Kick-off memo: posable display hand

Shop fitters, jewellers and artists who buy from our catalogue want a life-size left hand that looks like a metal robot's. It stands on a counter or in a window, shows rings, watches and gloves, and keeps the pose that someone gives it by hand. It needs no power. We plan on 5,000 a year.

What it has to do:

- Have fifteen joints: three in each finger and three in the thumb. Fingers go from straight to at least 80° at the knuckle and middle joint, and 60° at the tip joint. The thumb turns at least 80° about its root and bends 60° at each of its other two joints.
- Measure 170 to 215 mm from wrist to straight middle fingertip.
- Let a ring of 20 mm bore slide to the root of any finger without snagging. Leave at least 40 mm of wrist for a watch.
- Hold any pose with 50 g at the tip of every finger and the thumb, and 300 g hung on the palm.
- Stay standing with all of that on when tilted 15°.
- Survive a customer pushing a straight fingertip backwards with 15 N.
- Stand on a 150 mm square of shelf, under a shelf 450 mm above, and weigh no more than 1.1 kg.
- Live in a dry shop window at up to 50 °C, posed anew every day for five years.
- Let the shop reset a loose joint, or change one finger, with common hand tools.
- Come off its stand and screw onto the M6 studs of shop display rails.

The works cost should stay under 40 euros, with tooling spread over three years. Processes and suppliers are open.

**Design reasoning**

**What the loads ask of the joints**

The middle finger is the longest, 109.5 mm from knuckle to tip. Held level, 50 g at its tip asks 0.05 × 9.81 × 0.1095 = 0.054 N m at the knuckle. The finger's own weight, about 27 g, brings this to 0.065. The middle joint asks about 0.037 and a tip joint 0.015. A 15 N push on the straight fingertip puts 15 × 109.5 = 1,640 N mm into the knuckle. Friction should hold the pose, and a solid stop should take the push.

**1. Plated plastic gives the metal look**

Milled aluminium would look right and hold its pose. However, fourteen finger and thumb links, milled and polished, do not fit into 40 euros. I mould the hand in ABS and plate it with chrome, because ABS takes plating well and 15,000 hands in three years share the cost of the moulds. Solid links up to 21.5 mm thick would sink and show it under chrome, so they are cored.

**2. A flat metal tongue in a slot makes each bending joint**

A ball joint would let fingers splay. A flat tongue in a narrow slot allows one plane only. Moulded in ABS, a tongue 3 mm thick and 9 mm high would see 1,640 / (3 × 9² / 6) = 41 MPa, about the plastic's yield of 42. The tongues are therefore 3 mm aluminium 6061-T6, stamped and reamed. Five shapes make all thirteen.

Each finger link, and the thumb's tip, has a ball end that turns in a cup with 0.3 mm of play. Straight, a lug across the slot meets a step on the tongue. Bent, the link lands in a scoop in the cup. The thumb's first link has no cup; bent, its lug lands on a heel of the thumb's root.

**3. A spring sets the friction**

The simple way is to pinch the fork with a screw. That grip lasts only while the plastic stays strained, and ABS creeps at 50 °C. Instead, a coil spring under the screw's head presses a brass bush's collar on the tongue, and the tongue on the far side. The screw seats on nothing; it is turned until the joint slips at its torque.

With friction at 0.3:

| Joint | Spring force | Rubbing radii | Holds | Asks |
|---|---|---|---|---|
| Knuckles, thumb base | 69 N | 3.5 + 2.5 mm | 0.124 N m | 0.065 |
| Middle joints, thumb tip | 39 N | 3.5 + 2.5 mm | 0.070 N m | 0.037 |
| Fingertips | 27 N | 2.5 + 2.5 mm | 0.040 N m | 0.015 |

Wear of 0.1 mm costs the stiff spring 6.9 of 69 N, and a fifth of a turn restores it. The screws carry a dry nylon patch, since liquid thread locker cracks ABS.

**4. The thumb needs one joint more**

The thumb's root is zinc, die-cast with its tongue, collar and journal in one. It turns in a pocket in the palm, and a 49 N spring pulls the collar onto the floor: 0.3 × 49 × 9 mm = 0.13 N m, against about 0.027 asked. A block in a notch ends the turn after 90°.

The spring's screw goes into a stem that ends 0.8 mm short of the flange. On a stem that met the flange the screw would only clamp, and wear could be made good only with a shim or a new spring. Here half a turn adds about 4 N.

**5. The palm is two shells and a plate**

The shells part front from back. The finger cups point up and forward and would not draw with them, so they sit in a separate knuckle plate. A straight finger leans 20° back from the plate's normal. Bent by 90° it lies 70° forward and lands in a scoop in the plate.

Each finger stands in a sleeve under the plate, held by one M2.5 screw. The back shell is a cover on two screws, so one finger can come out alone.

**6. The base sits under the fingers**

The worst case is all digits level and loaded. The centre of mass is then about 150 mm up. With the rod in the middle of a 135 mm base, it lies about 37 mm inside the edge: atan(37/150) = 14°, which misses. Moving the base 25 mm forward, and turning it 20° toward the little finger, gives about 50 mm and 18°.

The base is 6 mm mild steel and weighs 664 g. At the full 150 mm and the same thickness it would weigh 822 g and take the whole over 1.1 kg.

No base of this size stands free against a 15 N push at the fingertip. Three countersunk holes on a 110 mm circle therefore take 4 mm wood screws into the shelf. The push, 0.4 m up, turns the stand about its rear edge with 6 N m. The front screw lies 119 mm from that edge and is pulled with at most 6,000 / 119 = 50 N.

The rod is 8 mm cold-drawn steel, threaded M8 at the foot and turned down to M6 at the top to suit the shop rails. The loaded hand bends it with about 0.44 N m, or 41 MPa at the top's 4.8 mm thread root. The 15 N push asks more: 15 × 0.39 = 5.9 N m at the foot. A 6 mm rod would see about 540 MPa at its thread root there; the M8 thread, with a root of 6.5 mm, sees 220. The top end, 0.235 m below the fingertip, takes 3.5 N m or about 320 MPa, and the steel yields above 400. The lock nut's preload adds to this and has to be worked out before release.

**How the pieces are made**

- Finger and thumb segments: moulded ABS, cored from the cup end to a skin of about 2 mm. They are gated under the stop lug, where the mark is hidden.
- Fingertips: cored through the nail's bed, which the nail then covers. The thumb's tip is cored from its end and closed by a pad.
- Palm shells, knuckle plate and wrist: moulded ABS with draft. The wrist's cap is a plain moulded disc. Slots, seats and cemented faces stay unplated.
- Bushes: cold-headed brass, three lengths for fourteen hinges. Springs: coiled spring steel with ground ends, four kinds.
- Base: laser-cut, turned at the rim, tapped and countersunk. Rod: turned from 8 mm bar. Both are copper plated and lacquered.
- Bought: M3 wafer-head screws, thin nuts, four press-in inserts for the fingertips, a heat-set M6 insert for the wrist, standard screws and washers, and three wood screws that go loose in the box.

There are no cables.

**Putting it together**

1. Slide nuts into the segments and the thumb's tip, and press inserts into the fingertips. Cement the nails and pad.
2. Bond a tongue into each segment.
3. Build each digit in the open and set the torque of all fourteen bending joints.
4. Screw the knuckle plate to the front shell's brackets.
5. Fit the thumb, then its thrust washer, spring, flange and screw from inside, and set its torque.
6. Stand the fingers in their sleeves and drive their screws from the sides.
7. Lay in the wrist nuts and screw on the back shell. Set the M6 insert in the wrist, then screw the wrist on from below.
8. Run the lower nut onto the rod, screw the rod into the base, lock it and glue on the felt. Add the upper nut, washer and cap, then screw on the hand and lock it with the fingers over the base's wide side.

For service, most joints are reset from outside. For the two inner knuckles the hand comes off the rod, then the wrist and back cover, then the finger. The screw at the thumb's root can be turned once the wrist and back cover are off.

**Check against the brief**

- Fifteen joints and their ranges: met. Fingers bend 90°, 90° and 70°, against 80°, 80° and 60°; the thumb turns 90°, against 80°, and bends 75° twice, against 60°. The index bends fully only with the thumb out of its way.
- Hand length: met, 195 mm in a range of 170 to 215.
- Rings: met for size; sliding without a snag is to be tested. The thickest finger link is 18 mm, for a bore of 20, and screw heads lie below the surface. A sharp rim on each cup would stand up to 0.75 mm above the next link and could catch a ring, so its outer edge slants in by 0.6 mm all round, along the bevel on the palm side too. That leaves a step of up to 0.15 mm. On the back and flanks the wall at the edge is still 0.55 mm. In the middle of the palm side the slant can run out into the scoop, but the skin behind it is still 1.2 mm thick. A narrow ring can still dip between rim and ball. Only about 2 mm separates some neighbours at the knuckles, so a thick band sits further out. Is a band of about 2 mm enough at the root?
- Wrist: met, 45 mm where 40 are asked.
- Gloves: not shown; one has to be drawn over the thumb and the cups' rims before the moulds are ordered.
- Holding 50 g at each tip and 300 g on the palm: met by calculation, by a factor of 1.9 at the worst finger joint. The friction value is to be tested.
- Tilt of 15°: met by estimate at 18°; to be tested.
- 15 N push: missed by the free stand, which tips first; to be tested with the base screwed down. The knuckle's lug touches over 4.5 × 3 mm, 6 mm from the axis: 1,640 / 6 / 13.5 = 20 MPa, half the yield at room temperature. At 50 °C ABS yields lower, so the test has to be done warm. A tenth of that push can tip the free stand off a counter, so the shop must drive the three screws. On glass, which takes none, the need stays missed: an adhesive pad in place of the felt has to be chosen and tried, and the model has only the felt.
- Footprint and height: met, 135 mm of 150 for the base, which level fingers overhang, and about 400 mm of 450.
- Mass: met by estimate at 0.99 kg of 1.1, with about 250 g for the hand and 67 g for the rod. My first budget was 845 g.
- Heat and five years of daily posing: to be tested.
- Service with hand tools: met for changing a finger and for resetting all fifteen joints, though the inner knuckles and the thumb's root take some dismantling. Turning the thumb can drag on the screw at its root with up to 0.3 × 49 × 2.2 = 32 N mm; whether that loosens it against its nylon patch is to be tested.
- M6 studs: met, by the insert in the wrist. The wrist's cap then needs a lock nut on the stud, or stays off.
- 40 euros: not costed, so not shown. Pieces, plating, assembly and each hand's share of the moulds have to be priced before the moulds are ordered. The index's two outer screws enter from the opposite side to its neighbours', which costs it a fingertip mould of its own.

Other weak spots:

- Some joints slip only above the 1.5 N or so that tips the stand when pushed at fingertip height. The little finger's tip joint needs 0.040 / 0.024 = 1.7 N. Until the base is fastened, the user should steady the wrist.
- The fingertips' cheeks stay solid, up to 6 mm thick, and may sink. If the first mouldings show it under the chrome, they must be packed harder or longer in the mould, since a core would break their skin.
- Each finger leans 0.6° sideways, because its screw draws it against a drafted wall.

The push on the screwed-down stand, the friction, the tilt and the daily posing at 50 °C must be tested before release, and the ring's slide over the rims, the fit of a glove and the hold of the thumb's screw before their moulds are ordered.

design.py (build123d, millimetres) builds the pieces and their assembly, and ends with product, the parts list, where each made piece names the folder of its shop programs. Part 1 of 2:

FILE: design.py
"""Posable display hand, left, in plated ABS on a rod stand: fifteen friction joints, set by hand."""

import functools
import math
from bisect import bisect
from collections import namedtuple
from itertools import accumulate

from build123d import *
from build123d import SkipClean


# ---------------------------------------------------------------- stand
BASE_D, BASE_T, BASE_CHAMFER, BASE_BREAK = 135, 6, 1.5, 0.5
ROD_OFFSET, BASE_TURN = 25, 20  # the base's middle lies under the fingers: this far ahead of the rod, and turned toward the little finger
BASE_SCREW_R, BASE_SCREW_CLEAR, BASE_SCREW_SINK = 55, 4.5, 9  # three countersunk 4 mm wood screws, loose in the box, hold the base to the shelf
FELT_D, FELT_T = BASE_D - 2, 1
ROD_D, ROD_PITCH, ROD_CHAMFER = 6, 1, 0.7  # M6 at the head
ROD_FOOT_D, ROD_FOOT_PITCH, FOOT_NUT_AF, FOOT_NUT_T = 8, 1.25, 13, 4  # M8 at the foot, with an ISO 4035 nut
ROD_L, ROD_FOOT_THREAD, ROD_HEAD_THREAD = 178, 12, 19
ROD_Z = FELT_T + 0.3
WRIST_FOOT = FELT_T + BASE_T + 160

# ---------------------------------------------------------------- wrist
WALL, DRAFT = 2.5, 0.75  # mouldings in general
WRIST_H, WRIST_TOP_D, WRIST_FOOT_D, WRIST_EDGE = 45, 48, 54, 1
WRIST_LINE = WRIST_FOOT + WRIST_H
SPIGOT_D, SPIGOT_H, SPIGOT_PLAY = 30, 6, 0.4
WRIST_SCREW_X, WRIST_SCREW_L, M3_CLEAR = 10, 10, 3.4
WRIST_BOSS_D, WRIST_BOSS_BORE, WRIST_RIB, WRIST_RIBS = 15, 7.4, 1.2, 4
FLUTE_D = 6.8  # the wrist screws and their driver pass the boss in two flutes
Insert = namedtuple("Insert", "thread pitch hole knurl length")  # a heat-set insert is drawn as it sits in its hole, with the knurl melted into the wall
ROD_INSERT = Insert(ROD_D, ROD_PITCH, 8, 8.7, 12.7)
ROD_WASHER_T = 1.6  # ISO 7089 M6
CAP_D, CAP_T, CAP_PLAY, CAP_HOLE = 50, 2.5, 0.7, 6.4

# ---------------------------------------------------------------- palm, from the wrist line up
# left and right edge; depth and fullness (2: an ellipse) of front and back; thumb mound; hollow of the palm; knuckle ridges; the fold from index to thumb
Row = namedtuple("Row", "z left right front back front_n back_n mound hollow ridge fold")
PALM_ROWS = [
    Row(0, -24, 24, 24, 24, 2.0, 2.0, 0, 0, 0, 0),
    Row(10, -27, 36, 25, 22.5, 2.4, 2.1, 2.5, 0.5, 0, 0),
    Row(20, -28.5, 46, 23.5, 21.5, 2.8, 2.2, 7.5, 2, 0, 0),
    Row(30, -29, 53.5, 20.5, 20.5, 3.1, 2.3, 9, 3, 0, 0),
    Row(40, -28.5, 58.5, 17.5, 20, 3.3, 2.3, 4.5, 3.5, 0, 0.8),
    Row(50, -27, 62, 15, 19.5, 3.5, 2.3, 1, 3.5, 0.1, 2),
    Row(60, -24.5, 64.5, 14, 18.5, 3.7, 2.3, 0, 3.5, 0.3, 2),
    Row(70, -22, 66.5, 13.5, 17.5, 3.8, 2.3, 0, 3.5, 0.6, 1),
    Row(80, -18.5, 68, 13, 16.5, 3.8, 2.3, 0, 3.5, 0.9, 0),
    Row(90, -15, 69, 13, 15.5, 3.8, 2.3, 0, 3.5, 1, 0),
    Row(100, -11.5, 70, 13, 14.5, 3.8, 2.3, 0, 3.5, 1, 0),
]
PALM_LEAN = 0.25  # the palm's widest line runs forward by this for each millimetre up
PARTING_AHEAD, PARTING_KINK = 1.3, 48  # from this height on the shells part ahead of that line, so that a driver reaches the outer tongue screws
PALM_DRAFT, PALM_OVERRUN, PALM_SEAM = 2, 1.5, 0.2
MOUND_X, MOUND_WIDTH = -13, 14
FOLD_IN, FOLD_WIDTH = 7, 4.5  # from the palm's edge
RIDGE_X, RIDGE_PITCH = 33, 21
PEGS = {(26, 41): 11.3, (24, 24): 17}  # x and z, and the depth to which the boss is cored
PEG_D, PEG_L, PEG_PLAY, BOSS_D, BOSS_SINK = 4, 4, 0.2, 7, 1.5
COVER_SCREWS = {(10, 47): 9.8, (41, 39): 12.2}  # the back shell is a cover that unscrews; x, z and depth as for the pegs
COVER_SCREW_D, COVER_SCREW_L, COVER_PILOT = 3, 10, 2.4
WELL_D, WELL_WALL, WELL_FLOOR = 6, 1.5, 2.5  # the well that each of its screws lies in
WELL_OVERRUN = 0.3  # the screw's hole runs on through the slant that the shells' parting gives the well's end
NUT_AF, NUT_T, NUT_PLAY = 5.5, 2.4, 0.2  # ISO 4032 M3
CAGE_WALL, CAGE_OVER, CAGE_CORE_W = 1.4, 2, 4  # the shells shut on the wrist nuts
NUT_Z = WALL - SPIGOT_H

# ---------------------------------------------------------------- knuckle plate; its origin lies in the plane of the pivots
KNUCKLES = Pos(0, -23, 83) * Rot(0, 0, 4) * Rot(0, 11, 0) * Rot(35, 0, 0)
PLATE_TOP, PLATE_SEAM = -2.5, -7.6  # the cups don't draw with the shells, so they are a piece of their own, with a seam
PLATE_EDGE = [(PLATE_SEAM, 0), (PLATE_TOP - 1.2, 0.6), (PLATE_TOP, 0.9)]  # height, and set-in from the palm's outline
PLATE_T, LIP_H, LIP_T, LIP_PLAY, LIP_TAPER = 3.5, 1.5, 1.8, 0.25, 28
BOWL_WALL, SLEEVE_WALL, SLEEVE_FLOOR, BRACE_T = 1.5, 1.6, 1.2, 1.5
STRAIGHT = 20  # a straight finger leans back by this from the plate's normal
PLATE_SCREWS = [(4.8, 2.5), (25.7, 2.5), (46.5, 2.5)]  # between the cups; they draw the plate down onto three brackets of the front shell
PLATE_BOSS_D, PLATE_PILOT_L = 6.5, 7.2
SHELF_Z, SHELF_T, SHELF_REACH = -12.5, 3.5, 4  # the end of a bracket, which its screw passes through
BRACKET_W, GUSSET_T, GUSSET_SLOPE, BRACKET_PLAY = 9, 1.3, 20, 0.6
TONGUE_SCREW_D, TONGUE_SCREW_PITCH, TONGUE_SCREW_L, TONGUE_SCREW_CLEAR = 2.5, 0.45, 6, 2.7  # one holds each finger in its sleeve
TONGUE_SCREW_BACK = 1.5  # it lies this far behind the shank's middle, to pass the front shell's edge

# ---------------------------------------------------------------- hinges
# A hollow brass bush is the axle. Its hexagon collar slides in the near cheek, and its spigot reaches through the tongue into the far one. A screw runs
# through it into a nut behind the far cheek's web, and through a coil spring presses the collar on the tongue, and the tongue on that web.
# The fork is not squeezed. The screw seats on nothing: it is turned until the joint has its torque, and a dry patch keeps it there
KNUCKLE_BEND, MIDDLE_BEND, TIP_BEND, THUMB_BEND = 90, 90, 70, 75
TONGUE_T, TONGUE_CORNER = 3, 1.5
# radius of the head, and of the waist that the stop lug runs round; how far to each side of the pivot the cheeks are parallel, which is where the lug lies;
# the shank's height, its drop toward the palm and its length; the shank's hole behind the pivot; degrees that it lets the joint lean back, and the joint's range
Tongue = namedtuple("Tongue", "head waist band height drop shank hole back bend")
OUTER_TONGUE = Tongue(8.4, 4.2, 2.5, 9, 2, 20, 16.5, STRAIGHT, KNUCKLE_BEND)  # index and little knuckle
INNER_TONGUE = Tongue(8.6, 4.2, 2.5, 9, 4, 27.5, 24, STRAIGHT, KNUCKLE_BEND)  # a driver reaches its screw below the outer sleeve
MIDDLE_TONGUE = Tongue(7.7, 4.2, 2.5, 10, 0, 20, 15, 0, MIDDLE_BEND)
TIP_TONGUE = Tongue(6.8, 4.2, 3.3, 9, 0, 16, 11.5, 0, TIP_BEND)
THUMB_TONGUE = Tongue(9.6, 5, 2.5, 13, 0, 19.5, 15, 0, THUMB_BEND)
KNUCKLE_TONGUES = (OUTER_TONGUE, INNER_TONGUE)
KEY_HOLE = 3  # the other shanks are bonded in their seats, and the adhesive keys through this hole
SEAT_PLAY_T, SEAT_PLAY_H = 0.15, 0.2  # of a shank in thickness and height; it bottoms at its end
LAND_W, LAND_L, SEAT_RELIEF = 1.2, 11, 0.05  # lands along its edges guide a bonded shank; the rest of its seat is relieved for the adhesive
AXLE_HOLE, AXLE_PLAY, AXLE_CHAMFER = 4.2, 0.1, 0.2  # the tongue's hole is reamed H7, and countersunk on both sides
AXLE_D = AXLE_HOLE - AXLE_PLAY
BUSH_AF, BUSH_BORE, BUSH_PLAY, BUSH_EDGE = 5.5, 3.1, 0.2, 0.15  # its play is the same in both cheeks
FOLLOW_UP = 0.6  # between the spigot's end and the nut or insert: room for scatter and wear
FINGER_BORE, THUMB_BORE = 6.6, 7.4  # the mouth of the screw's hole
PIVOT_D, PIVOT_PITCH, HEAD_D, HEAD_H = 3, 0.5, 6, 0.8  # M3, with a wafer head
CROSS_SPAN, CROSS_W, CROSS_DEPTH = 3, 0.7, 1.6  # recess H1
Spring = namedtuple("Spring", "wire outer coils free fitted")  # active coils; the ends are closed and ground, the wire is EN 10270-1 DH, which bears 1100 MPa in torsion
STIFF_SPRING = Spring(1, 5.2, 2, 5.6, 4.6)  # 69 N/mm, 69 N, 1020 MPa with Wahl's factor
LIGHT_SPRING = Spring(0.8, 4.8, 2, 4.9, 3.7)  # 33 N/mm, 39 N, 1020 MPa
TIP_SPRING = Spring(0.7, 4.6, 2, 4.6, 3.3)  # 21 N/mm, 27 N, 990 MPa
Pivot = namedtuple("Pivot", "spring collar seat screw")  # the collar's thickness; from the middle of the tongue to the nut's or insert's face; the screw's length
STIFF_PIVOT = Pivot(STIFF_SPRING, 1.5, 4.2, 14)  # knuckles and thumb base
LIGHT_PIVOT = Pivot(LIGHT_SPRING, 1.2, 3.6, 12)  # middle joints and thumb tip
TIP_PIVOT = Pivot(TIP_SPRING, 1.2, TONGUE_T / 2, 10)  # a fingertip has no way in for a nut: it takes an insert, whose flange lies on a step and rubs on the tongue
PIVOT_INSERT, INSERT_FLANGE_D, INSERT_FLANGE_T = Insert(PIVOT_D, PIVOT_PITCH, 4, 4.3, 3.5), 5.5, 0.6  # pressed in cold
INSERT_GRIP = 0.08  # its straight knurl cuts into the wall, and is drawn as a plain press fit
PIVOT_NUT_T, CHANNEL_T, CHANNEL_PLAY = 1.5, 2, 0.1  # ISO 4035 M3; it slides in from the link's open end
NUT_RIB, NUT_MOUTH, NUT_LEAD, NOSE_W = 1.3, 4, 1.2, 2.6  # the ribs that keep it from turning, their start ahead of the pivot, their funnel, the coring behind it
RELIEF = 0.2  # the far web is sunk round the axle, so that it rubs further out
SLOT_PLAY, LEAD_IN, LEAD_ANGLE, SLOT_DRAFT = 0.2, 1.2, 30, 1.5  # the slot's mouth flares inside the cup
LUG_H, LUG_PLAY = 3, 0.3  # the stop of the straight joint bridges the slot
GATE_SINK_D, DRILL_POINT = 2.5, 118  # a link is gated under that lug, and a drill sinks the stub; the slot runs out on the palm side there
CUP_PLAY, RIM_CLEAR = 0.3, 0.1  # a cup's rim stops just short of the next counterbore
RIM_LEAD = 0.6  # the rim's outer edge slants in by this, to lead a ring over
SCOOP_LESS = 2  # degrees in which a bent segment takes up that play and lands in the scoop
BEVEL_LESS = 15  # the rim's bevel is half the joint's range less this
FACET_ANGLE, FACET_AT = 30, 0.6  # the flat on the palm side of a ball end, in degrees and radii
SKIN, WEB, CORE_DRAFT, CORE_FLOOR, LEDGE = 1.8, 1.5, 0.6, 1.6, 0.5  # coring of the segments
STOUT_D = 17  # in a link thicker than this the pockets run on round the pivot, to the end of the ball

# ---------------------------------------------------------------- fingertips and nails
TIP_BLUNT, TIP_ROUND, TIP_SECTIONS = 4.6, 0.36, 18  # powers of the tip's outline: how late and how round it closes
TIP_NARROW, TIP_THIN, TIP_RISE = 0.08, 0.28, 0.55  # the pad narrows, thins and rises to the nail's edge, in radii
Nail = namedtuple("Nail", "d length taper")  # the tip's diameter, the nail's length, the length over which the pad tapers
FINGER_NAIL, LITTLE_NAIL = Nail(15, 16, 21), Nail(14.7, 14, 19)
NAIL_BED, NAIL_WIDTH, NAIL_ROOT, NAIL_FRONT, BED_WIDTH, BED_ROOT = 0.58, 0.72, 0.55, 0.5, 0.86, 0.75  # in radii
NAIL_SINK, NAIL_GROOVE, NAIL_DRAFT = 0.3, 0.3, 3
HOLLOW_WIDTH, HOLLOW_FLOOR, HOLLOW_FLOOR_WIDTH = 0.56, -0.52, 0.4  # the tip is cored under its nail, in radii
HOLLOW_BACK, HOLLOW_FRONT, HOLLOW_FLOOR_FRONT, PLUG_H, PLUG_PLAY, PLUG_WALL = 1.2, 3.6, 9, 1.2, 0.1, 1.2
THUMB_END_D, THUMB_TAPER, THUMB_NAIL_L = 18.5, 24, 15  # the thumb tapers over this length to a slanted end
PAD_TILT, PAD_L, PAD_W, PAD_LAND, PAD_RISE = 32, 21.2, 18.4, 0.6, 2.6  # the domed pad on that end

# ---------------------------------------------------------------- digits
# length from pivot to pivot or tip, diameter, end of the slot, the screw's hole, the side it enters from, its pivot, the tongue in the slot
Link = namedtuple("Link", "length d slot bore side pivot tongue")
Digit = namedtuple("Digit", "x y turn links pose nail")  # place on the knuckle plate; pose: degrees from straight


def finger_links(lengths, diameters, slots, sides, knuckle):
    hinges = [(STIFF_PIVOT, knuckle), (LIGHT_PIVOT, MIDDLE_TONGUE), (TIP_PIVOT, TIP_TONGUE)]
    return tuple(Link(length, d, slot, FINGER_BORE, side, *hinge) for length, d, slot, side, hinge in zip(lengths, diameters, slots, sides, hinges))


FINGER_D, FINGER_SLOTS = (18, 16.5, FINGER_NAIL.d), (10, 8.5, 7.1)
LITTLE_D, LITTLE_SLOTS = (17.5, 16, LITTLE_NAIL.d), (9, 8, 7.1)
INDEX = Digit(-5, -0.5, 3, finger_links((36, 28.5, 30), FINGER_D, FINGER_SLOTS, (-1, 1, 1), OUTER_TONGUE), (26, 0, 23), FINGER_NAIL)  # the outer knuckles' screws face outward
MIDDLE = Digit(15, 3, 2, finger_links((42, 37.5, 30), FINGER_D, FINGER_SLOTS, (-1, -1, -1), INNER_TONGUE), (48, 49, 15), FINGER_NAIL)
RING = Digit(36.5, 4, 0, finger_links((39.5, 32, 30), FINGER_D, FINGER_SLOTS, (-1, -1, -1), INNER_TONGUE), (47, 38, 35), FINGER_NAIL)
LITTLE = Digit(55.5, -2, -2, finger_links((31, 25.5, 24), LITTLE_D, LITTLE_SLOTS, (1, -1, -1), OUTER_TONGUE), (42, 20, 41), LITTLE_NAIL)
FINGERS = {"index": INDEX, "middle": MIDDLE, "ring": RING, "little": LITTLE}

THUMB_SLOT = 10.5
THUMB_LINKS = tuple(Link(length, d, THUMB_SLOT, THUMB_BORE, 1, pivot, THUMB_TONGUE) for length, d, pivot in ((33, 21.5, STIFF_PIVOT), (30, 20, LIGHT_PIVOT)))
THUMB_TIP = THUMB_LINKS[1]
THUMB_POSE = (4, 41)
THUMB_SEAT = Pos(-10.5, -25.5, 32.5) * Rot(0, 0, -26) * Rot(46, 0, 0) * Rot(0, 0, 35)  # z along the root, x toward the pocket's corner
SWIVEL_HOME, SWIVEL_POSE, SWIVEL_RANGE = 57, 20, 90
POCKET_R, POCKET_CORNER, POCKET_FILLET, SEAT_T = 12.2, 17, 1.5, 4
POCKET_FLARE = (0.06, 0.13)  # of its walls, which open toward the shell's draw
COLLAR_D, COLLAR_T, THUMB_PIVOT = 23, 4, 15
SEAT_BORE, SEAT_CHAMFER, JOURNAL_D, JOURNAL_L, JOURNAL_CORE = 12, 0.4, 11.85, 3.8, 8.8
SWIVEL_SPRING = Spring(1.1, 8.7, 2, 7.9, 5)  # it draws the collar onto the pocket's floor: 17 N/mm, 49 N, 870 MPa
THRUST_BORE, THRUST_D, THRUST_T = 6.4, 14, 1.6  # BS 4320 form C M6, between that spring and the plastic, clear of the shell's wall
FLANGE_AT = SEAT_T + THRUST_T + SWIVEL_SPRING.fitted  # below the seat
STEM_D, STEM_L = 6.2, FLANGE_AT - 0.8  # the stem ends short of the flange, so that the screw sets the spring
STEM_THREAD, STEM_DRILL, STEM_DRILL_L = 6.5, 2.5, 7.5  # tapped M3
STOP_R, STOP_W, STOP_H, STOP_TAPER, STOP_PLAY, STOP_AT = 8.6, 4.5, 1.8, 3, 0.3, 90  # the block on the pocket's floor that ends the swivel
FLANGE_BORE, FLANGE_D, FLANGE_T, FLANGE_SCREW_D, FLANGE_SCREW_L = 3.2, 9, 0.8, 3, 6  # ISO 7093 M3

UPRIGHT = Location(Plane((0, 0, 0), x_dir=(0, 0, 1), z_dir=(0, 1, 0)))  # a link has x along it, y along its hinge and z to its back
ON_BASE = (Align.CENTER, Align.CENTER, Align.MIN)


# ================================================================ plain shapes
def tan(degrees):
    return math.tan(math.radians(degrees))


def drafted_box(plane, width, height, depth, draft, corner=0.0):
    """A block that stands on the plane and narrows by the draft; a negative draft widens it."""
    with BuildPart() as block:
        for rise in (0, depth):
            with BuildSketch(plane.offset(rise)) as section:
                Rectangle(width - 2 * rise * tan(draft), height - 2 * rise * tan(draft))
                if corner:
                    fillet(section.vertices(), corner)
        loft()
    return block.part


def turned(points, plane=Plane.XY):
    """The solid that an outline of (radius, height) sweeps round the plane's normal."""
    with BuildPart() as solid:
        with BuildSketch(Plane.XZ):
            Polygon(*points, align=None)
        revolve(axis=Axis.Z)
    return solid.part.moved(plane.location)


def cone(plane, d, depth, draft):
    return turned([(0, 0), (d / 2, 0), (d / 2 - depth * tan(draft), depth), (0, depth)], plane)


def facing(x, y, z, normal):
    return Plane((x, y, z), x_dir=(0, 1, 0) if normal[0] else (1, 0, 0), z_dir=normal)


# ================================================================ the fork end of a segment or tip
def barrel(d, length, draft=0.0):
    """A round bar along x with a ball end on the pivot; with a draft it narrows from d toward that end."""
    r = d / 2 - length * tan(draft)
    with BuildPart() as bar:
        with BuildSketch(Plane.XZ):
            with BuildLine():
                CenterArc((0, 0), r, 180, 90)
                Polyline((0, -r), (length, -d / 2), (length, 0), (-r, 0))
            make_face()
        revolve(axis=Axis.X)
    return bar.part


def facet_plane(link):
    normal = Vector(0, 0, -1).rotate(Axis.Y, FACET_ANGLE)
    return Plane(normal * FACET_AT * link.d / 2, x_dir=(0, 1, 0), z_dir=normal)


def lug_start(tongue):
    """How far ahead of the pivot the stop lug begins: its corner just clears the tongue's waist."""
    return math.sqrt((tongue.waist + LUG_PLAY) ** 2 - tongue.band**2)


def slot_middle(link):
    """Where the far cheek rubs, all of the slot's play lies on the screw's side; in a fingertip the insert's flange keeps the tongue in the middle."""
    return 0 if link.pivot == TIP_PIVOT else link.side * SLOT_PLAY / 2


def slot_room(link, reach=None):
    """The slot: parallel where the tongue rubs, drafted beyond, flared at its mouth, with the stop lug left standing across it."""
    reach, width, flare, band = reach or link.d, TONGUE_T + SLOT_PLAY, LEAD_IN - link.d / 2, link.tongue.band
    length, middle, aside = link.slot + reach, (link.slot - reach) / 2, slot_middle(link)
    with BuildPart() as room:
        with Locations((middle, aside)):
            Box(length, width, 2 * band)
        for way in (1, -1):
            add(drafted_box(facing(middle, aside, way * band, (0, 0, way)), length, width, link.d / 2, -SLOT_DRAFT))
        with BuildSketch(Plane.XY.shift_origin((0, aside, 0))):
            wide = width / 2 + LEAD_IN * tan(LEAD_ANGLE)
            edge = [(flare, width / 2), (flare - LEAD_IN, wide), (-reach, wide)]
            Polygon(*edge, *((x, -y) for x, y in edge[::-1]), align=None)
        extrude(amount=band + link.d / 2, both=True)
        with Locations((lug_start(link.tongue), aside, -band)):
            Box(link.slot, 2 * width, LUG_H, align=(Align.MIN, Align.CENTER, Align.MAX), mode=Mode.SUBTRACT)
    return room.part


def gate_plane(link):
    """The middle of the lug's underside, with z toward the palm."""
    return facing((lug_start(link.tongue) + link.slot) / 2, slot_middle(link), -link.tongue.band - LUG_H, (0, 0, -1))


def gate_sink(link):
    r = GATE_SINK_D / 2
    return turned([(0, -r / tan(DRILL_POINT / 2)), (r, 0), (0, 0)], gate_plane(link))


def under_head(pivot):
    """From the middle of the tongue to the face of the screw's head."""
    return TONGUE_T / 2 + pivot.collar + pivot.spring.fitted


def far_hole(link):
    """Radius and height along the hole in the far cheek, from its floor to the slot: for the screw's point, then for the spigot or for the insert and its flange."""
    seat, floor = link.pivot.seat, link.d / 2 - CORE_FLOOR
    if link.pivot == TIP_PIVOT:
        r, flange, step = PIVOT_INSERT.hole / 2, (INSERT_FLANGE_D + CHANNEL_PLAY) / 2, seat + INSERT_FLANGE_T
        return [(0, -floor), (r - 0.7, -floor), (r, -seat - PIVOT_INSERT.length), (r, -step), (flange, -step), (flange, 0)]
    point, r = M3_CLEAR / 2, (AXLE_D + BUSH_PLAY) / 2
    return [(0, -floor), (point - 0.4, -floor), (point - 0.1, 0.3 - floor), (point, -seat), (r, -seat), (r + seat * tan(CORE_DRAFT), 0)]


def screw_room(link, reach=None):
    """The near cheek's bore leads into the collar's hexagon, which runs on as the far web's relief; beyond that lies the far hole."""
    reach, axis = reach or link.d, facing(0, 0, 0, (0, link.side, 0))
    flats, mouth, far = (BUSH_AF + BUSH_PLAY) / 2, link.bore / 2, far_hole(link)
    sunk, key = 0 if link.pivot == TIP_PIVOT else TONGUE_T / 2 + RELIEF, TONGUE_T / 2 + link.pivot.collar
    lead = key + mouth - flats + 0.1
    with BuildPart() as room:
        add(turned([*far, (far[-1][0], key), (mouth, lead), (mouth + (reach - lead) * tan(DRAFT), reach), (0, reach)], axis))
        with BuildSketch(axis.offset(-sunk)):
            RegularPolygon(flats, 6, major_radius=False, rotation=30)  # corners to back and palm, so that two flats share the load of the stops
        extrude(amount=sunk + lead)
    return room.part


def fork_rooms(link):
    return [slot_room(link), screw_room(link), gate_sink(link)]


def nut_plane(link, x):
    """Across the nut's channel, so far ahead of the pivot, with z toward the link's open end."""
    return facing(x, -link.side * (link.pivot.seat + CHANNEL_T / 2), 0, (1, 0, 0))


def nut_channel(link):
    """It runs from the link's open end to a vee that puts the nut on the axis. Its floor is flat under the nut, and drafted beyond."""
    flats, seat, run = (NUT_AF + CHANNEL_PLAY) / 2, link.pivot.seat, NUT_MOUTH - NUT_LEAD
    corner = flats * tan(30)
    with BuildPart() as room:
        with BuildSketch(Plane.XZ.offset(link.side * seat)):
            Polygon((-2 * corner, 0), (-corner, -flats), (run, -flats), (run, flats), (-corner, flats), align=None)
        extrude(amount=link.side * CHANNEL_T)
        add(drafted_box(nut_plane(link, run), CHANNEL_T, 2 * flats, link.length - run, -CORE_DRAFT))
    return room.part


def nut_block(link):
    """What is left standing in the far pocket, round the nut, with a funnel at its front. A stout link is cored over and behind the nut as well, and the thumb under it too."""
    stout, rib = link.d > STOUT_D, (NUT_AF + CHANNEL_PLAY) / 2 + NUT_RIB
    over, under = rib if stout else link.d / 2, rib if link in THUMB_LINKS else link.d / 2
    with BuildPart() as block:
        add(drafted_box(facing(NUT_MOUTH, -link.side * link.d / 4, (over - under) / 2, (-1, 0, 0)), link.d / 2, over + under, link.d, -CORE_DRAFT))
        add(drafted_box(nut_plane(link, NUT_MOUTH - NUT_LEAD), CHANNEL_T, NUT_AF + CHANNEL_PLAY, NUT_LEAD, -LEAD_ANGLE), mode=Mode.SUBTRACT)
        if stout:
            add(drafted_box(nut_plane(link, 0).reverse(), CHANNEL_T, NOSE_W, link.d / 2, CORE_DRAFT), mode=Mode.SUBTRACT)
    return block.part


def cheek_pockets(link, d, webs):
    """The hollow of a link, d across at its open end, which the webs part into a pocket in each cheek. The near one opens into the screw's bore, the far one into the nut's channel."""
    with BuildPart() as room:
        add(barrel(d, link.length, CORE_DRAFT))
        split(bisect_by=facet_plane(link).offset(-SKIN), keep=Keep.BOTTOM)
        if link.d <= STOUT_D:
            split(bisect_by=Plane.YZ, keep=Keep.TOP)
        add([webs, nut_block(link)], mode=Mode.SUBTRACT)
        add(nut_channel(link))
    return room.part


# ================================================================ the cup end of a segment
def cup_room(d, bend):
    """Room for a ball end on the origin, with the scoop that it lands in when bent."""
    with BuildPart() as room:
        with Locations(Rot(0, bend - SCOOP_LESS, 0)):
            add(barrel(d + 2 * CUP_PLAY, 2 * d))
    return room.part


def rim_room(link, following):
    """All that lies beyond the rim: square on the back, bevelled on the palm side."""
    rim, reach = link.length - following.bore / 2 - RIM_CLEAR, link.d
    with BuildPart() as room:
        with BuildSketch(Plane.XZ):
            Polygon((rim, reach), (rim, 0), (rim - reach * tan(following.tongue.bend / 2 - BEVEL_LESS), -reach), (rim + 3 * reach, -reach), (rim + 3 * reach, reach), align=None)
        extrude(amount=reach, both=True)
    return room.part


def rim_lead(link, following, lean):
    """What a slant takes off the outer edge of a rim that leans back by that angle toward the palm: all round a cone that is sheared to the rim's plane."""
    rim, edge = link.length - following.bore / 2 - RIM_CLEAR, link.d / 2 - RIM_LEAD

    def across(x):
        return Plane((rim + x, 0, 0), x_dir=(0, 1, 0), z_dir=(1, 0, -tan(lean)))

    with BuildPart() as ring:
        with BuildSketch(across(-2)):
            Rectangle(2 * link.d, 2 * link.d)
        extrude(amount=2.5)
        for x in (-2, 1):
            r = edge - x * tan(LEAD_ANGLE)
            with BuildSketch(across(x)):
                Ellipse(r, r / math.cos(math.radians(lean)))
        loft(mode=Mode.SUBTRACT)
    return ring.part


def seat_height(tongue):
    """At the seat's floor."""
    _, upper, lower, _ = shank_corners(tongue)
    return upper[1] - lower[1] + SEAT_PLAY_H


def shank_room(tongue):
    """Room for a bonded shank, about its pivot: drafted, with a land in each corner that is parallel to the shank's face and has a lead-in."""
    floor, face = facing(-tongue.shank, 0, 0, (1, 0, 0)), (TONGUE_T + SEAT_PLAY_T) / 2
    land = [(-1, face), (LAND_L, face), (LAND_L + 1 / tan(LEAD_ANGLE), face + 1), (-1, face + 1)]
    with BuildPart() as room:
        add(drafted_box(floor, 2 * (face + SEAT_RELIEF), seat_height(tongue), tongue.shank, -CORE_DRAFT))
        for way in (1, -1):
            with BuildSketch(Plane((-tongue.shank, 0, way * seat_height(tongue) / 2))):
                Polygon(*land, align=None)
                mirror(about=Plane.XZ)
            extrude(amount=LAND_W, both=True, mode=Mode.SUBTRACT)
    return room.part


def core_room(link, following):
    """Two pockets that run into the cheeks, and between their webs the seat of the next tongue, which ends on two ledges."""
    tongue, mouth = following.tongue, facing(link.length, 0, 0, (-1, 0, 0))
    with BuildPart() as room:
        add(cheek_pockets(link, link.d - 2 * SKIN, drafted_box(mouth, TONGUE_T + SEAT_PLAY_T + 2 * WEB, link.d, link.length + link.d, -CORE_DRAFT)))
        with Locations((link.length, 0, 0)):
            add(shank_room(tongue))
        beyond = link.length - tongue.shank - link.slot - CORE_FLOOR
        if beyond > 1.5:
            add(drafted_box(mouth.offset(tongue.shank), TONGUE_T - 2 * LEDGE, seat_height(tongue), beyond, CORE_DRAFT))
    return room.part


@functools.cache
def segment(link, following):
    with BuildPart() as part:
        add(barrel(link.d, link.length))
        split(bisect_by=facet_plane(link), keep=Keep.BOTTOM)
        add(rim_room(link, following), mode=Mode.SUBTRACT)
        for lean in (0, following.tongue.bend / 2 - BEVEL_LESS):  # the square back, then the bevel
            add(rim_lead(link, following, lean), mode=Mode.SUBTRACT)
        with Locations((link.length, 0, 0)):
            add(cup_room(following.d, following.tongue.bend), mode=Mode.SUBTRACT)
        add(core_room(link, following), mode=Mode.SUBTRACT)
        add(fork_rooms(link), mode=Mode.SUBTRACT)
    return part.part


# ================================================================ tips and nails
def tip_sections(link, nail):
    """Place along the tip, half width, height of the middle and half height."""
    r, rows = nail.d / 2, []
    for k in range(TIP_SECTIONS + 1):
        share = math.sin(math.radians(89 * k / TIP_SECTIONS))
        size = r * (1 - share**TIP_BLUNT) ** TIP_ROUND
        rows.append((link.length - (1 - share) * nail.taper, size * (1 - TIP_NARROW * share**2), r * TIP_RISE * share**2.4, size * (1 - TIP_THIN * share**2)))
    return rows


@functools.cache
def tip_outside(link, nail):
    r = nail.d / 2
    root = link.length - nail.length - NAIL_GROOVE
    with BuildPart() as part:
        for x, width, middle, height in tip_sections(link, nail):
            with BuildSketch(Plane((x, 0, middle), x_dir=(0, 0, -1), z_dir=(1, 0, 0))):
                Circle(1)
                scale(by=(height, width, 1))
        loft()
        add(barrel(link.d, link.length - nail.taper))
        split(bisect_by=facet_plane(link), keep=Keep.BOTTOM)
        with BuildSketch(Plane.XY.offset(NAIL_BED * r)):  # the nail's bed
            with Locations((root + BED_ROOT * r, 0)):
                Ellipse(BED_ROOT * r, BED_WIDTH * r)
                Rectangle(nail.length, 2 * BED_WIDTH * r, align=(Align.MIN, Align.CENTER))
        extrude(amount=r, mode=Mode.SUBTRACT)
    return part.part


def pocket_section(nail, down, play):
    """The outline of the pocket under a nail, so far below its bed."""
    r = nail.d / 2
    share = down / ((NAIL_BED - HOLLOW_FLOOR) * r)
    back = -nail.length + HOLLOW_BACK + down * tan(NAIL_DRAFT) + play
    front = -HOLLOW_FRONT - share * (HOLLOW_FLOOR_FRONT * nail.length / FINGER_NAIL.length - HOLLOW_FRONT) - play
    width = 2 * r * (HOLLOW_WIDTH + share * (HOLLOW_FLOOR_WIDTH - HOLLOW_WIDTH)) - 2 * play
    with BuildSketch() as section:
        with Locations(((back + front) / 2, 0)):
            RectangleRounded(front - back, width, 0.35 * min(width, front - back))
    return section.sketch


def pocket_room(nail, depth=None, play=0.0):
    """The pocket under a nail, with the fingertip on the origin; to a lesser depth and with play, the nail's plug."""
    r = nail.d / 2
    with BuildPart() as room:
        for down in (0, depth or (NAIL_BED - HOLLOW_FLOOR) * r):
            with BuildSketch(Plane.XY.offset(NAIL_BED * r - down)):
                add(pocket_section(nail, down, play))
        loft()
    return room.part


def blade_room(link, nail):
    """The slot's band runs on under the skin into the nail's pocket, so that no lump is left between them."""
    return drafted_box(facing(link.slot, 0, 0, (1, 0, 0)), TONGUE_T + SLOT_PLAY, 2 * link.tongue.band, link.length - link.slot - nail.length + HOLLOW_BACK + 2, CORE_DRAFT)


@functools.cache
def tip(link, nail):
    """Its cheeks stay solid, since a core would have to break their skin; the gate lies between them and packs them."""
    with BuildPart() as part:
        add(tip_outside(link, nail))
        with Locations((link.length, 0, 0)):
            add(pocket_room(nail), mode=Mode.SUBTRACT)
        add(blade_room(link, nail), mode=Mode.SUBTRACT)
        add(fork_rooms(link), mode=Mode.SUBTRACT)
    return part.part


def nail_cover(nail):
    """A nail, with the fingertip on the origin: it closes the tip's pocket."""
    r = nail.d / 2
    with BuildPart() as part:
        with BuildSketch(Plane.XY.offset(NAIL_BED * r)):
            with BuildLine():
                root = EllipticalCenterArc((NAIL_ROOT * r - nail.length, 0), NAIL_ROOT * r, NAIL_WIDTH * r, start_angle=90, arc_size=180)
                front = EllipticalCenterArc((-NAIL_FRONT * r, 0), NAIL_FRONT * r, NAIL_WIDTH * r, start_angle=-90, arc_size=180)
                Line(root @ 1, front @ 0)
                Line(front @ 1, root @ 0)
            make_face()
        extrude(amount=r, dir=(0, 0, 1))
        Cylinder(r - NAIL_SINK, 3 * nail.length, rotation=(0, 90, 0), mode=Mode.INTERSECT)
        add(pocket_room(nail, PLUG_H, PLUG_PLAY))
        with BuildSketch(Plane.XY.offset(NAIL_BED * r)):  # the plug is a hollow rim
            add(pocket_section(nail, PLUG_H, PLUG_PLAY + PLUG_WALL))
        extrude(amount=-PLUG_H, mode=Mode.SUBTRACT)
    return part.part


def pad_plane():
    """The slanted end of the thumb, with x up the slope toward the nail."""
    middle = THUMB_TIP.length - THUMB_END_D / 2 * tan(PAD_TILT) - PAD_LAND
    return Plane((middle, 0, 0), x_dir=Vector(0, 0, 1).rotate(Axis.Y, PAD_TILT), z_dir=Vector(1, 0, 0).rotate(Axis.Y, PAD_TILT))


def thumb_taper(less=0.0):
    r, end = THUMB_TIP.d / 2 - less, THUMB_END_D / 2 - less
    return turned([(0, 0), (r, 0), (end, THUMB_TAPER), (0, THUMB_TAPER)], Plane.YZ.offset(THUMB_TIP.length - THUMB_TAPER))


def thumb_nail_room():
    """The thumb's nail lies a little below its back."""
    r, root = THUMB_TIP.d / 2, THUMB_TIP.length - THUMB_NAIL_L
    with BuildPart() as room:
        with BuildSketch():
            with Locations((root + NAIL_ROOT * r, 0)):
                Ellipse(NAIL_ROOT * r, NAIL_WIDTH * r)
                Rectangle(THUMB_NAIL_L, 2 * NAIL_WIDTH * r, align=(Align.MIN, Align.CENTER))
        extrude(amount=THUMB_TIP.d)
        add(thumb_taper(NAIL_SINK), mode=Mode.SUBTRACT)
    return room.part


def thumb_core():
    """The hollow behind the pad, which forks round the slot into both cheeks."""
    link = THUMB_TIP
    webs = drafted_box(facing(link.slot + CORE_FLOOR, slot_middle(link), 0, (-1, 0, 0)), TONGUE_T + SLOT_PLAY + 2 * WEB, link.d, link.slot + link.d, -CORE_DRAFT)
    return cheek_pockets(link, THUMB_END_D - 2 * SKIN, webs)


@functools.cache
def make_thumb_tip():
    link = THUMB_TIP
    with BuildPart() as part:
        add(barrel(link.d, link.length - THUMB_TAPER))
        add(thumb_taper())
        split(bisect_by=facet_plane(link), keep=Keep.BOTTOM)
        split(bisect_by=pad_plane(), keep=Keep.BOTTOM)
        add(thumb_nail_room(), mode=Mode.SUBTRACT)
        add(thumb_core(), mode=Mode.SUBTRACT)
        add(fork_rooms(link), mode=Mode.SUBTRACT)
    return part.part


def make_thumb_pad():
    """An oval dome on a plug, which closes the thumb's tip."""
    r = PAD_W / 2
    plug = THUMB_END_D / 2 * (1 - tan(CORE_DRAFT)) - SKIN - PLUG_PLAY
    ceiling = PAD_LAND + PAD_RISE - SKIN
    with BuildPart() as part:
        with BuildSketch(Plane.XZ):
            with BuildLine():
                Polyline((0, PAD_LAND + PAD_RISE), (0, ceiling), (plug - 2 * WEB, ceiling / 2), (plug - SKIN, -PLUG_H), (plug - PLUG_H * tan(PAD_TILT), -PLUG_H), (plug, 0), (r, 0), (r, PAD_LAND))
                TangentArc((0, PAD_LAND + PAD_RISE), (r, PAD_LAND), tangent=(1, 0))
            make_face()
        revolve(axis=Axis.Z)
        scale(by=(PAD_L / PAD_W, 1, 1), about=(0, 0, 0))
    return part.part


# ================================================================ tongues, flat, with y to the finger's back
def shank_corners(tongue):
    """A shank from its end up to the pivot, anticlockwise. It has its full height at the head's edge, and tapers with the draft of its seat."""
    def edge(x, way):
        return x, way * (tongue.height / 2 + (x + tongue.head) * tan(CORE_DRAFT)) - tongue.drop

    return [edge(0, 1), edge(-tongue.shank, 1), edge(-tongue.shank, -1), edge(0, -1)]


def tongue_outline(tongue):
    """Head and shank, less the room that the stop lug sweeps: from the step that it meets when straight, round the waist, to where it lies when bent."""
    far, rear, under = 2 * tongue.head, lug_start(tongue) - LUG_PLAY, tongue.band + LUG_H + LUG_PLAY
    step = [Vector(x, -tongue.band).rotate(Axis.Z, tongue.back) for x in (0, far)]
    bent = [Vector(x, y).rotate(Axis.Z, tongue.back - tongue.bend) for x, y in ((rear, 0), (rear, -under), (far, -under))]
    with BuildSketch() as outline:
        Circle(tongue.head)
        Rectangle(2 * tongue.head, 2 * tongue.head, align=(Align.MAX, Align.MAX), mode=Mode.SUBTRACT)
        Polygon(*shank_corners(tongue), align=None)
        Polygon(*bent, (far, -far), *step[::-1], align=None, mode=Mode.SUBTRACT)
        Circle(tongue.waist)
    return outline.sketch


def hole_spot(tongue):
    return Vector(-tongue.hole, TONGUE_SCREW_BACK * (tongue in KNUCKLE_TONGUES) - tongue.drop)


def axle_hole(plane):
    """Through a tongue whose middle lies in the plane."""
    r, face = AXLE_HOLE / 2, TONGUE_T / 2
    half = [(r, face - AXLE_CHAMFER), (r + AXLE_CHAMFER, face), (0, face)]
    return turned([*half, *((x, -z) for x, z in half[::-1])], plane)


def flat_tongue(tongue):
    with BuildPart() as part:
        with BuildSketch() as blank:
            add(tongue_outline(tongue))
            fillet(blank.vertices().group_by(Axis.X)[0], TONGUE_CORNER)  # lead-in
            with Locations(hole_spot(tongue)):
                Circle((TONGUE_SCREW_D if tongue in KNUCKLE_TONGUES else KEY_HOLE) / 2, mode=Mode.SUBTRACT)  # M2.5 in a knuckle's tongue
        extrude(amount=TONGUE_T / 2, both=True)
        add(axle_hole(Plane.XY), mode=Mode.SUBTRACT)
    return part.part


def make_outer_tongue():
    return flat_tongue(OUTER_TONGUE)


def make_inner_tongue():
    return flat_tongue(INNER_TONGUE)


def make_middle_tongue():
    return flat_tongue(MIDDLE_TONGUE)


def make_tip_tongue():
    return flat_tongue(TIP_TONGUE)


def make_thumb_tongue():
    return flat_tongue(THUMB_TONGUE)


# ================================================================ pivots, along z
def spigot_length(pivot):
    return TONGUE_T / 2 + pivot.seat - FOLLOW_UP


def bush_outline(pivot, collar_r):
    """Radius and height round the outside of a bush, from the spigot's end to the collar's top; the collar's rubbing face lies on the origin."""
    r, end = AXLE_D / 2, -spigot_length(pivot)
    return [(r - BUSH_EDGE, end), (r, end + BUSH_EDGE), (r, -BUSH_EDGE), (r + BUSH_EDGE, 0), (collar_r, 0), (collar_r, pivot.collar)]


def pivot_bush(pivot):
    r = BUSH_BORE / 2
    with BuildPart() as part:
        with BuildSketch(Plane.XY.offset(-spigot_length(pivot))):
            RegularPolygon(BUSH_AF / 2, 6, major_radius=False)
        extrude(amount=spigot_length(pivot) + pivot.collar)
        add(turned([(r, -spigot_length(pivot)), *bush_outline(pivot, BUSH_AF), (r, pivot.collar)]), mode=Mode.INTERSECT)
    return part.part


def make_long_pivot_bush():
    return pivot_bush(STIFF_PIVOT)


def make_short_pivot_bush():
    return pivot_bush(LIGHT_PIVOT)


def make_tip_pivot_bush():
    return pivot_bush(TIP_PIVOT)


def coil(spring):
    """A compression spring, as the tube that it fills when fitted."""
    with BuildPart() as part:
        with BuildSketch():
            Circle(spring.outer / 2)
            Circle(spring.outer / 2 - spring.wire, mode=Mode.SUBTRACT)
        extrude(amount=spring.fitted)
    return part.part


def make_stiff_spring():
    return coil(STIFF_SPRING)


def make_light_spring():
    return coil(LIGHT_SPRING)


def make_tip_spring():
    return coil(TIP_SPRING)


def make_swivel_spring():
    return coil(SWIVEL_SPRING)


# ================================================================ digits
def make_index_root():
    return segment(*INDEX.links[:2])


def make_index_middle():
    return segment(*INDEX.links[1:])


def make_index_tip():
    return tip(INDEX.links[2], FINGER_NAIL)


def make_middle_root():
    return segment(*MIDDLE.links[:2])


def make_middle_middle():
    return segment(*MIDDLE.links[1:])


def make_finger_tip():
    """For the middle and the ring finger."""
    return tip(MIDDLE.links[2], FINGER_NAIL)


def make_ring_root():
    return segment(*RING.links[:2])


def make_ring_middle():
    return segment(*RING.links[1:])


def make_little_root():
    return segment(*LITTLE.links[:2])


def make_little_middle():
    return segment(*LITTLE.links[1:])


def make_little_tip():
    return tip(LITTLE.links[2], LITTLE_NAIL)


def make_thumb_segment():
    return segment(*THUMB_LINKS)


def make_finger_nail():
    return nail_cover(FINGER_NAIL)


def make_little_nail():
    return nail_cover(LITTLE_NAIL)


def stop_flank(side, turn, near=STOP_R):
    """Two points on one flank of the swivel's stop block, inner and outer, when it lies at that turn."""
    return [Vector(r, side * (STOP_W / 2 + (r - STOP_R) * tan(STOP_TAPER))).rotate(Axis.Z, turn) for r in (near, POCKET_R + 2)]


def thumb_root(machined=True):
    """Collar, journal, the spring's stem and the tongue in one, along z from the seat, with y to the thumb's back."""
    tongue, first = THUMB_TONGUE._replace(shank=THUMB_PIVOT - COLLAR_T / 2), STOP_AT - SWIVEL_HOME - SWIVEL_RANGE
    journal, core, stem = JOURNAL_D / 2, JOURNAL_CORE / 2, STEM_D / 2
    eye = Plane((0, 0, THUMB_PIVOT), x_dir=(0, 0, 1), z_dir=(-1, 0, 0))
    with BuildPart() as part:
        add(turned([(0, -STEM_L), (stem - STEM_L * tan(2 * CORE_DRAFT), -STEM_L), (stem, 0), (core - 0.1, 0), (core, -JOURNAL_L), (journal - 0.3, -JOURNAL_L), (journal, 0.3 - JOURNAL_L),
                    (journal, 0), (COLLAR_D / 2, 0), (COLLAR_D / 2, COLLAR_T - 1.2), (COLLAR_D / 2 - 0.8, COLLAR_T - 0.4), (0, COLLAR_T)]))
        with BuildSketch(eye):
            add(tongue_outline(tongue))
            heel = [Vector(x, -tongue.band - LUG_H).rotate(Axis.Z, -THUMB_BEND) for x in (0, tongue.head - 0.5)]  # the lug lands on this when the thumb is bent
            Polygon(heel[0], (COLLAR_T / 2 - THUMB_PIVOT, 0), (COLLAR_T - 1 - THUMB_PIVOT, heel[1].Y), heel[1], align=None)
            Circle((AXLE_HOLE - 0.5) / 2, mode=Mode.SUBTRACT)
        extrude(amount=TONGUE_T / 2, both=True)
        with BuildSketch():  # the notch that the stop block runs in
            far = Vector(COLLAR_D, 0).rotate(Axis.Z, first + SWIVEL_RANGE / 2)
            Polygon(*stop_flank(-1, first - 0.2, STOP_R / 2), far, *stop_flank(1, first + SWIVEL_RANGE + 0.2, STOP_R / 2)[::-1], align=None)
            Circle(STOP_R - STOP_PLAY, mode=Mode.SUBTRACT)
        extrude(amount=STOP_H + STOP_PLAY, dir=(0, 0, 1), mode=Mode.SUBTRACT)
        end, drill, thread = Plane.XY.offset(-STEM_L), STEM_DRILL / 2, FLANGE_SCREW_D / 2
        if machined:
            add(axle_hole(eye), mode=Mode.SUBTRACT)
            add(turned([(0, 0), (thread, 0), (thread, STEM_THREAD), (drill, STEM_THREAD), (drill, STEM_DRILL_L), (0, STEM_DRILL_L + drill * tan(31))], end), mode=Mode.SUBTRACT)
        else:
            add(cone(end, STEM_DRILL - 0.3, STEM_THREAD, 2 * DRAFT), mode=Mode.SUBTRACT)
    return part.part


def make_thumb_root():
    return thumb_root()


# ================================================================ palm; side -1 is the front shell, 1 the back
def half_section(row, side):
    """One shell's outline at a row, closed by a line a little beyond the parting."""
    depth, power = (row.front, row.front_n) if side < 0 else (row.back, row.back_n)
    middle, half, start = (row.left + row.right) / 2, (row.right - row.left) / 2, -PALM_LEAN * row.z - side * PALM_OVERRUN
    fine, count = [], 28
    for k in range(601):
        turn = k * math.pi / 600
        across, rise = math.copysign(abs(math.cos(turn)) ** (2 / power), math.cos(turn)), (math.sin(turn) ** (2 / power) if 0 < k < 600 else 0)
        x = middle + (half - rise * depth * tan(PALM_DRAFT)) * across
        if side < 0:
            swell = row.mound * math.exp(-(((x - MOUND_X) / MOUND_WIDTH) ** 2)) - row.hollow * (1 - across**2) ** 2
            swell -= row.fold * math.exp(-(((x - row.left - FOLD_IN) / FOLD_WIDTH) ** 2))
        else:
            swell = row.ridge * math.cos(2 * math.pi * (x - RIDGE_X) / RIDGE_PITCH) * rise**2
        fine.append(Vector(x, start + side * rise * (depth + PALM_OVERRUN + swell), row.z))
    run = [0, *accumulate((b - a).length for a, b in zip(fine, fine[1:]))]
    spots = [(bisect(run, s := run[-1] * k / count) - 1, s) for k in range(1, count)]
    points = [fine[0], *(fine[i] + (fine[i + 1] - fine[i]) * ((s - run[i]) / (run[i + 1] - run[i])) for i, s in spots), fine[-1]]
    ways = [Vector(-tan(PALM_DRAFT), way * side, 0).normalized() * (run[-1] / count) for way in (1, -1)]
    return Face(Wire([Edge.make_spline(points, ways, parameters=list(range(count + 1)), scale=False), Edge.make_line(points[-1], points[0])]))


def inner_rows():
    """The rows of the room: less the wall, which counts for more where the skin slopes."""
    rows = []
    for k, row in enumerate(PALM_ROWS):
        a, b = PALM_ROWS[max(k - 1, 0)], PALM_ROWS[min(k + 1, len(PALM_ROWS) - 1)]

        def wall(change, lean=0.0):
            return WALL * math.hypot(1, change / (b.z - a.z) + lean)

        rows.append(row._replace(left=row.left + wall(b.left - a.left), right=row.right - wall(b.right - a.right),
                                 front=row.front - wall(b.front + b.mound - a.front - a.mound, PALM_LEAN), back=row.back - wall(b.back - a.back, -PALM_LEAN)))
    return rows


def seam_plane():
    return Plane(KNUCKLES).offset(PLATE_SEAM)


def floor_plane(z, side):
    """A floor of a shell, which rises from the parting by the draft."""
    return Plane((0, 0, z), x_dir=(1, 0, 0), z_dir=(0, -side * tan(DRAFT), 1))


def shell_side(side, reach=130):
    """All that lies on one side of the shells' parting."""
    with BuildPart() as region:
        with BuildSketch(Plane.YZ):
            Polygon((0, -reach), (0, 0), *((-PALM_LEAN * z - PARTING_AHEAD, z) for z in (PARTING_KINK, reach)), (side * reach, reach), (side * reach, -reach), align=None)
        extrude(amount=reach, both=True)
    return region.part


@functools.cache
def palm_skin(side, inner=False):
    with BuildPart() as skin:
        loft([half_section(row, side) for row in (inner_rows() if inner else PALM_ROWS)])
        split(bisect_by=seam_plane(), keep=Keep.BOTTOM)
        split(bisect_by=floor_plane(PALM_SEAM + WALL * inner, side), keep=Keep.TOP)
    return skin.part


def spigot(side, wall=0.0):
    with BuildPart() as part:
        with Locations((0, 0, -SPIGOT_H - 1)):
            Cylinder(SPIGOT_D / 2 - wall, SPIGOT_H + 2 + 2 * wall, rotation=(0, 0, -90 * side), align=ON_BASE)
        split(bisect_by=floor_plane(wall - SPIGOT_H, side), keep=Keep.TOP)
    return part.part


@functools.cache
def palm_outside(side):
    with BuildPart() as part:
        add(palm_skin(side))
        add(spigot(side))
    return part.part


def pocket_outline(rise, wall):
    """Round where the thumb's collar turns, drawn out to a corner toward the middle of the palm.
    As it rises it spreads, so as to clear both the thumb and the shell's draw."""
    draw = Plane(THUMB_SEAT).to_local_coords(THUMB_SEAT.position + Vector(0, -1, 0))
    lean = Vector(draw.X, draw.Y) / draw.Z / 2
    along, across = lean.normalized(), Vector(0, 0, 1).cross(lean.normalized())
    long, short = lean.length + POCKET_FLARE[0], POCKET_FLARE[1]
    corner = POCKET_CORNER - POCKET_FILLET
    flank = math.degrees(math.acos((POCKET_R - POCKET_FILLET) / corner))

    def rim(x, r, start, sweep, count):
        points = []
        for k in range(count + 1):
            out = Vector(1, 0).rotate(Axis.Z, start + sweep * k / count)
            a, b = long * out.dot(along), short * out.dot(across)
            points.append(Vector(x, 0) + out * (r + wall) + (lean + (along * long * a + across * short * b) / math.hypot(a, b)) * rise)
        return Edge.make_spline(points, parameters=list(range(count + 1)))

    round_part, corner_part = rim(0, POCKET_R, flank, 360 - 2 * flank, 66), rim(corner, POCKET_FILLET, -flank, 2 * flank, 22)
    return Face(Wire([round_part, Edge.make_line(round_part @ 1, corner_part @ 0), corner_part, Edge.make_line(corner_part @ 1, round_part @ 0)]))


@functools.cache
def thumb_pocket(wall=0.0, height=34):
    """The pocket that the thumb stands in, with the stop block left standing; with a wall, the plastic behind it."""
    floor = -SEAT_T if wall else 0
    with BuildPart() as room:
        loft([pocket_outline(rise, wall).moved(Pos(0, 0, floor + rise)) for rise in (0, height)], ruled=True)
        if not wall:
            with BuildSketch():
                Polygon(*stop_flank(-1, STOP_AT), *stop_flank(1, STOP_AT)[::-1], align=None)
            extrude(amount=STOP_H, dir=(0, 0, 1), mode=Mode.SUBTRACT)
    return room.part.moved(THUMB_SEAT)


def seat_bore():
    """Drilled through the pocket's floor for the journal, and countersunk."""
    r = SEAT_BORE / 2
    return turned([(0, -SEAT_T - 0.1), (r, -SEAT_T - 0.1), (r, -SEAT_CHAMFER), (r + SEAT_CHAMFER + 0.1, 0.1), (0, 0.1)], Plane(THUMB_SEAT))


def peg_plane(x, z, way):
    return facing(x, -PALM_LEAN * z, z, (0, way, 0))

def cage_core(mouth, side):
    """A channel behind a wrist nut, which cores its cage out to the spigot's wall."""
    with BuildPart() as room:
        add(drafted_box(mouth.offset(CAGE_OVER), CAGE_CORE_W, NUT_T, SPIGOT_D / 2, CORE_DRAFT))
        add(spigot(side, WALL + NUT_PLAY), mode=Mode.INTERSECT)
    return room.part


def shell_draw():
    """The way that the shells part, in the knuckle plate's frame."""
    return Plane(KNUCKLES).to_local_coords(KNUCKLES.position + Vector(0, 1, 0))


def shelves():
    """The place of each bracket in the knuckle plate's frame: on top of its shelf, with z along the screw and the shell's draw in the yz plane."""
    draw = shell_draw()
    return [Plane((x, y, SHELF_Z), x_dir=(draw.Y, -draw.X, 0), z_dir=(0, 0, 1)).location for x, y in PLATE_SCREWS]


def draw_slope():
    return math.degrees(math.asin(-shell_draw().Z))


def bracket_slab(outline, width, draft, reach=40):
    """A slab of that (y, z) outline, whose sides have draft along the shell's draw."""
    with BuildPart() as slab:
        with BuildSketch(Plane.YZ):
            Polygon(*outline, align=None)
        extrude(amount=width, both=True)
        add(drafted_box(Plane.XZ.rotated((-draw_slope(), 0, 0)).offset(-2 * SHELF_REACH), width, 2 * reach, reach, draft), mode=Mode.INTERSECT)
    return slab.part


def ramp(z, rise):
    """From the front of a shelf at height z, up toward the rim and a little flatter than the draw."""
    foot = -PLATE_BOSS_D / 2
    return [(foot, z), (foot - rise / tan(draw_slope() - 2 * DRAFT), z + rise)]


@functools.cache
def bracket(reach=28):
    """A shelf on two gussets and a roof, reaching in from the front shell's rim. Its front end is lost in the wall."""
    rim, foot = PLATE_SEAM - SHELF_Z, -SHELF_T - (reach + SHELF_REACH) * tan(GUSSET_SLOPE)
    with BuildPart() as part:
        add(bracket_slab([(SHELF_REACH, 0), *ramp(0, rim + 1), (-reach, rim + 1), (-reach, foot), (SHELF_REACH, -SHELF_T)], BRACKET_W, -CORE_DRAFT))
        channel = [(SHELF_REACH + 1, -SHELF_T), *ramp(-SHELF_T, SHELF_T + rim - WALL), (-reach, rim - WALL), (-reach, foot - 1), (SHELF_REACH + 1, foot - 1)]
        add(bracket_slab(channel, BRACKET_W - 2 * GUSSET_T, CORE_DRAFT), mode=Mode.SUBTRACT)
    return part.part


def bracket_ends():
    """The part of each bracket that stands out past the parting."""
    inside = Plane((0, -PARTING_AHEAD - PALM_OVERRUN, 0), x_dir=(1, 0, 0), z_dir=(0, 1, PALM_LEAN))
    return [split(bracket().moved(KNUCKLES * shelf), inside, Keep.TOP, mode=Mode.PRIVATE) for shelf in shelves()]


@functools.cache
def palm_room(side):
    """The inside of a shell, with its bosses, brackets and nut cages left standing."""
    cage_w, cage_h = NUT_AF + NUT_PLAY + 2 * CAGE_WALL, NUT_T + NUT_PLAY + 2 * CAGE_WALL
    with BuildPart() as room:
        add(palm_skin(side, True))
        add(spigot(side, WALL))
        for x in (-WRIST_SCREW_X, WRIST_SCREW_X):
            mouth = facing(x, -CAGE_OVER * side, NUT_Z + (NUT_T + NUT_PLAY) / 2, (0, side, 0))
            add(drafted_box(mouth, cage_w, cage_h, SPIGOT_D / 2, -DRAFT), mode=Mode.SUBTRACT)
            add(cage_core(mouth, side))
            with BuildSketch(Plane.XY.offset(NUT_Z)):
                with Locations((x, 0)):
                    RegularPolygon((NUT_AF + NUT_PLAY) / 2, 6, major_radius=False, rotation=30)
            extrude(amount=NUT_T + NUT_PLAY)
            with Locations((x, 0, -SPIGOT_H - 0.5)):
                Cylinder(M3_CLEAR / 2, SPIGOT_H + WALL, rotation=(0, 0, -90 * side), align=ON_BASE)
        if side < 0:
            for bosses, hole in ((PEGS, PEG_D + PEG_PLAY), (COVER_SCREWS, COVER_PILOT + 0.1)):
                for (x, z), depth in bosses.items():
                    add(cone(peg_plane(x, z, -1).offset(BOSS_SINK), BOSS_D, 30, -DRAFT), mode=Mode.SUBTRACT)
                    add(cone(peg_plane(x, z, -1), hole, depth, CORE_DRAFT))
            add(thumb_pocket(WALL), mode=Mode.SUBTRACT)
            add([bracket().moved(KNUCKLES * shelf) for shelf in shelves()], mode=Mode.SUBTRACT)
        else:
            for posts, d in ((PEGS, PEG_D), (COVER_SCREWS, WELL_D + 2 * WELL_WALL)):
                for x, z in posts:
                    add(cone(peg_plane(x, z, 1).offset(-3), d - 6 * tan(CORE_DRAFT), 33, -CORE_DRAFT), mode=Mode.SUBTRACT)
    return room.part


def peg(x, z):
    """The end of a post of the back shell, which enters a boss of the front one."""
    length, tip_r = PEG_L + BOSS_SINK, PEG_D / 2 - (PEG_L + BOSS_SINK) * tan(CORE_DRAFT)
    return turned([(0, -1), (PEG_D / 2 + tan(CORE_DRAFT), -1), (tip_r + 0.5 * tan(CORE_DRAFT), length - 0.5), (tip_r - 0.4, length), (0, length)], peg_plane(x, z, -1))


def well_end(x, z):
    """The end of a screw's well, which bears on a boss of the front shell."""
    return cone(peg_plane(x, z, -1).offset(-2), WELL_D + 2 * WELL_WALL + 4 * tan(CORE_DRAFT), 2 + BOSS_SINK, CORE_DRAFT)


def well_room(x, z, reach=30):
    r, clear = WELL_D / 2, M3_CLEAR / 2
    return turned([(0, -WELL_OVERRUN), (clear, -WELL_OVERRUN), (clear, WELL_FLOOR), (r, WELL_FLOOR), (r + reach * tan(DRAFT), reach), (0, reach)], peg_plane(x, z, 1).offset(-BOSS_SINK))


def palm_shell(side):
    with BuildPart() as part:
        add(palm_outside(side))
        add(shell_side(side), mode=Mode.INTERSECT)
        add(palm_room(side), mode=Mode.SUBTRACT)
        if side < 0:
            add(thumb_pocket(), mode=Mode.SUBTRACT)
            add(seat_bore(), mode=Mode.SUBTRACT)
            add(bracket_ends())
            add([cone(Plane(KNUCKLES * shelf).offset(-SHELF_T), M3_CLEAR, SHELF_T, 0) for shelf in shelves()], mode=Mode.SUBTRACT)
        else:
            add([peg(x, z) for x, z in PEGS])
            add([well_end(x, z) for x, z in COVER_SCREWS])
            add([well_room(x, z) for x, z in COVER_SCREWS], mode=Mode.SUBTRACT)
    return part.part


def make_palm_front():
    return palm_shell(-1)


def make_palm_back():
    return palm_shell(1)
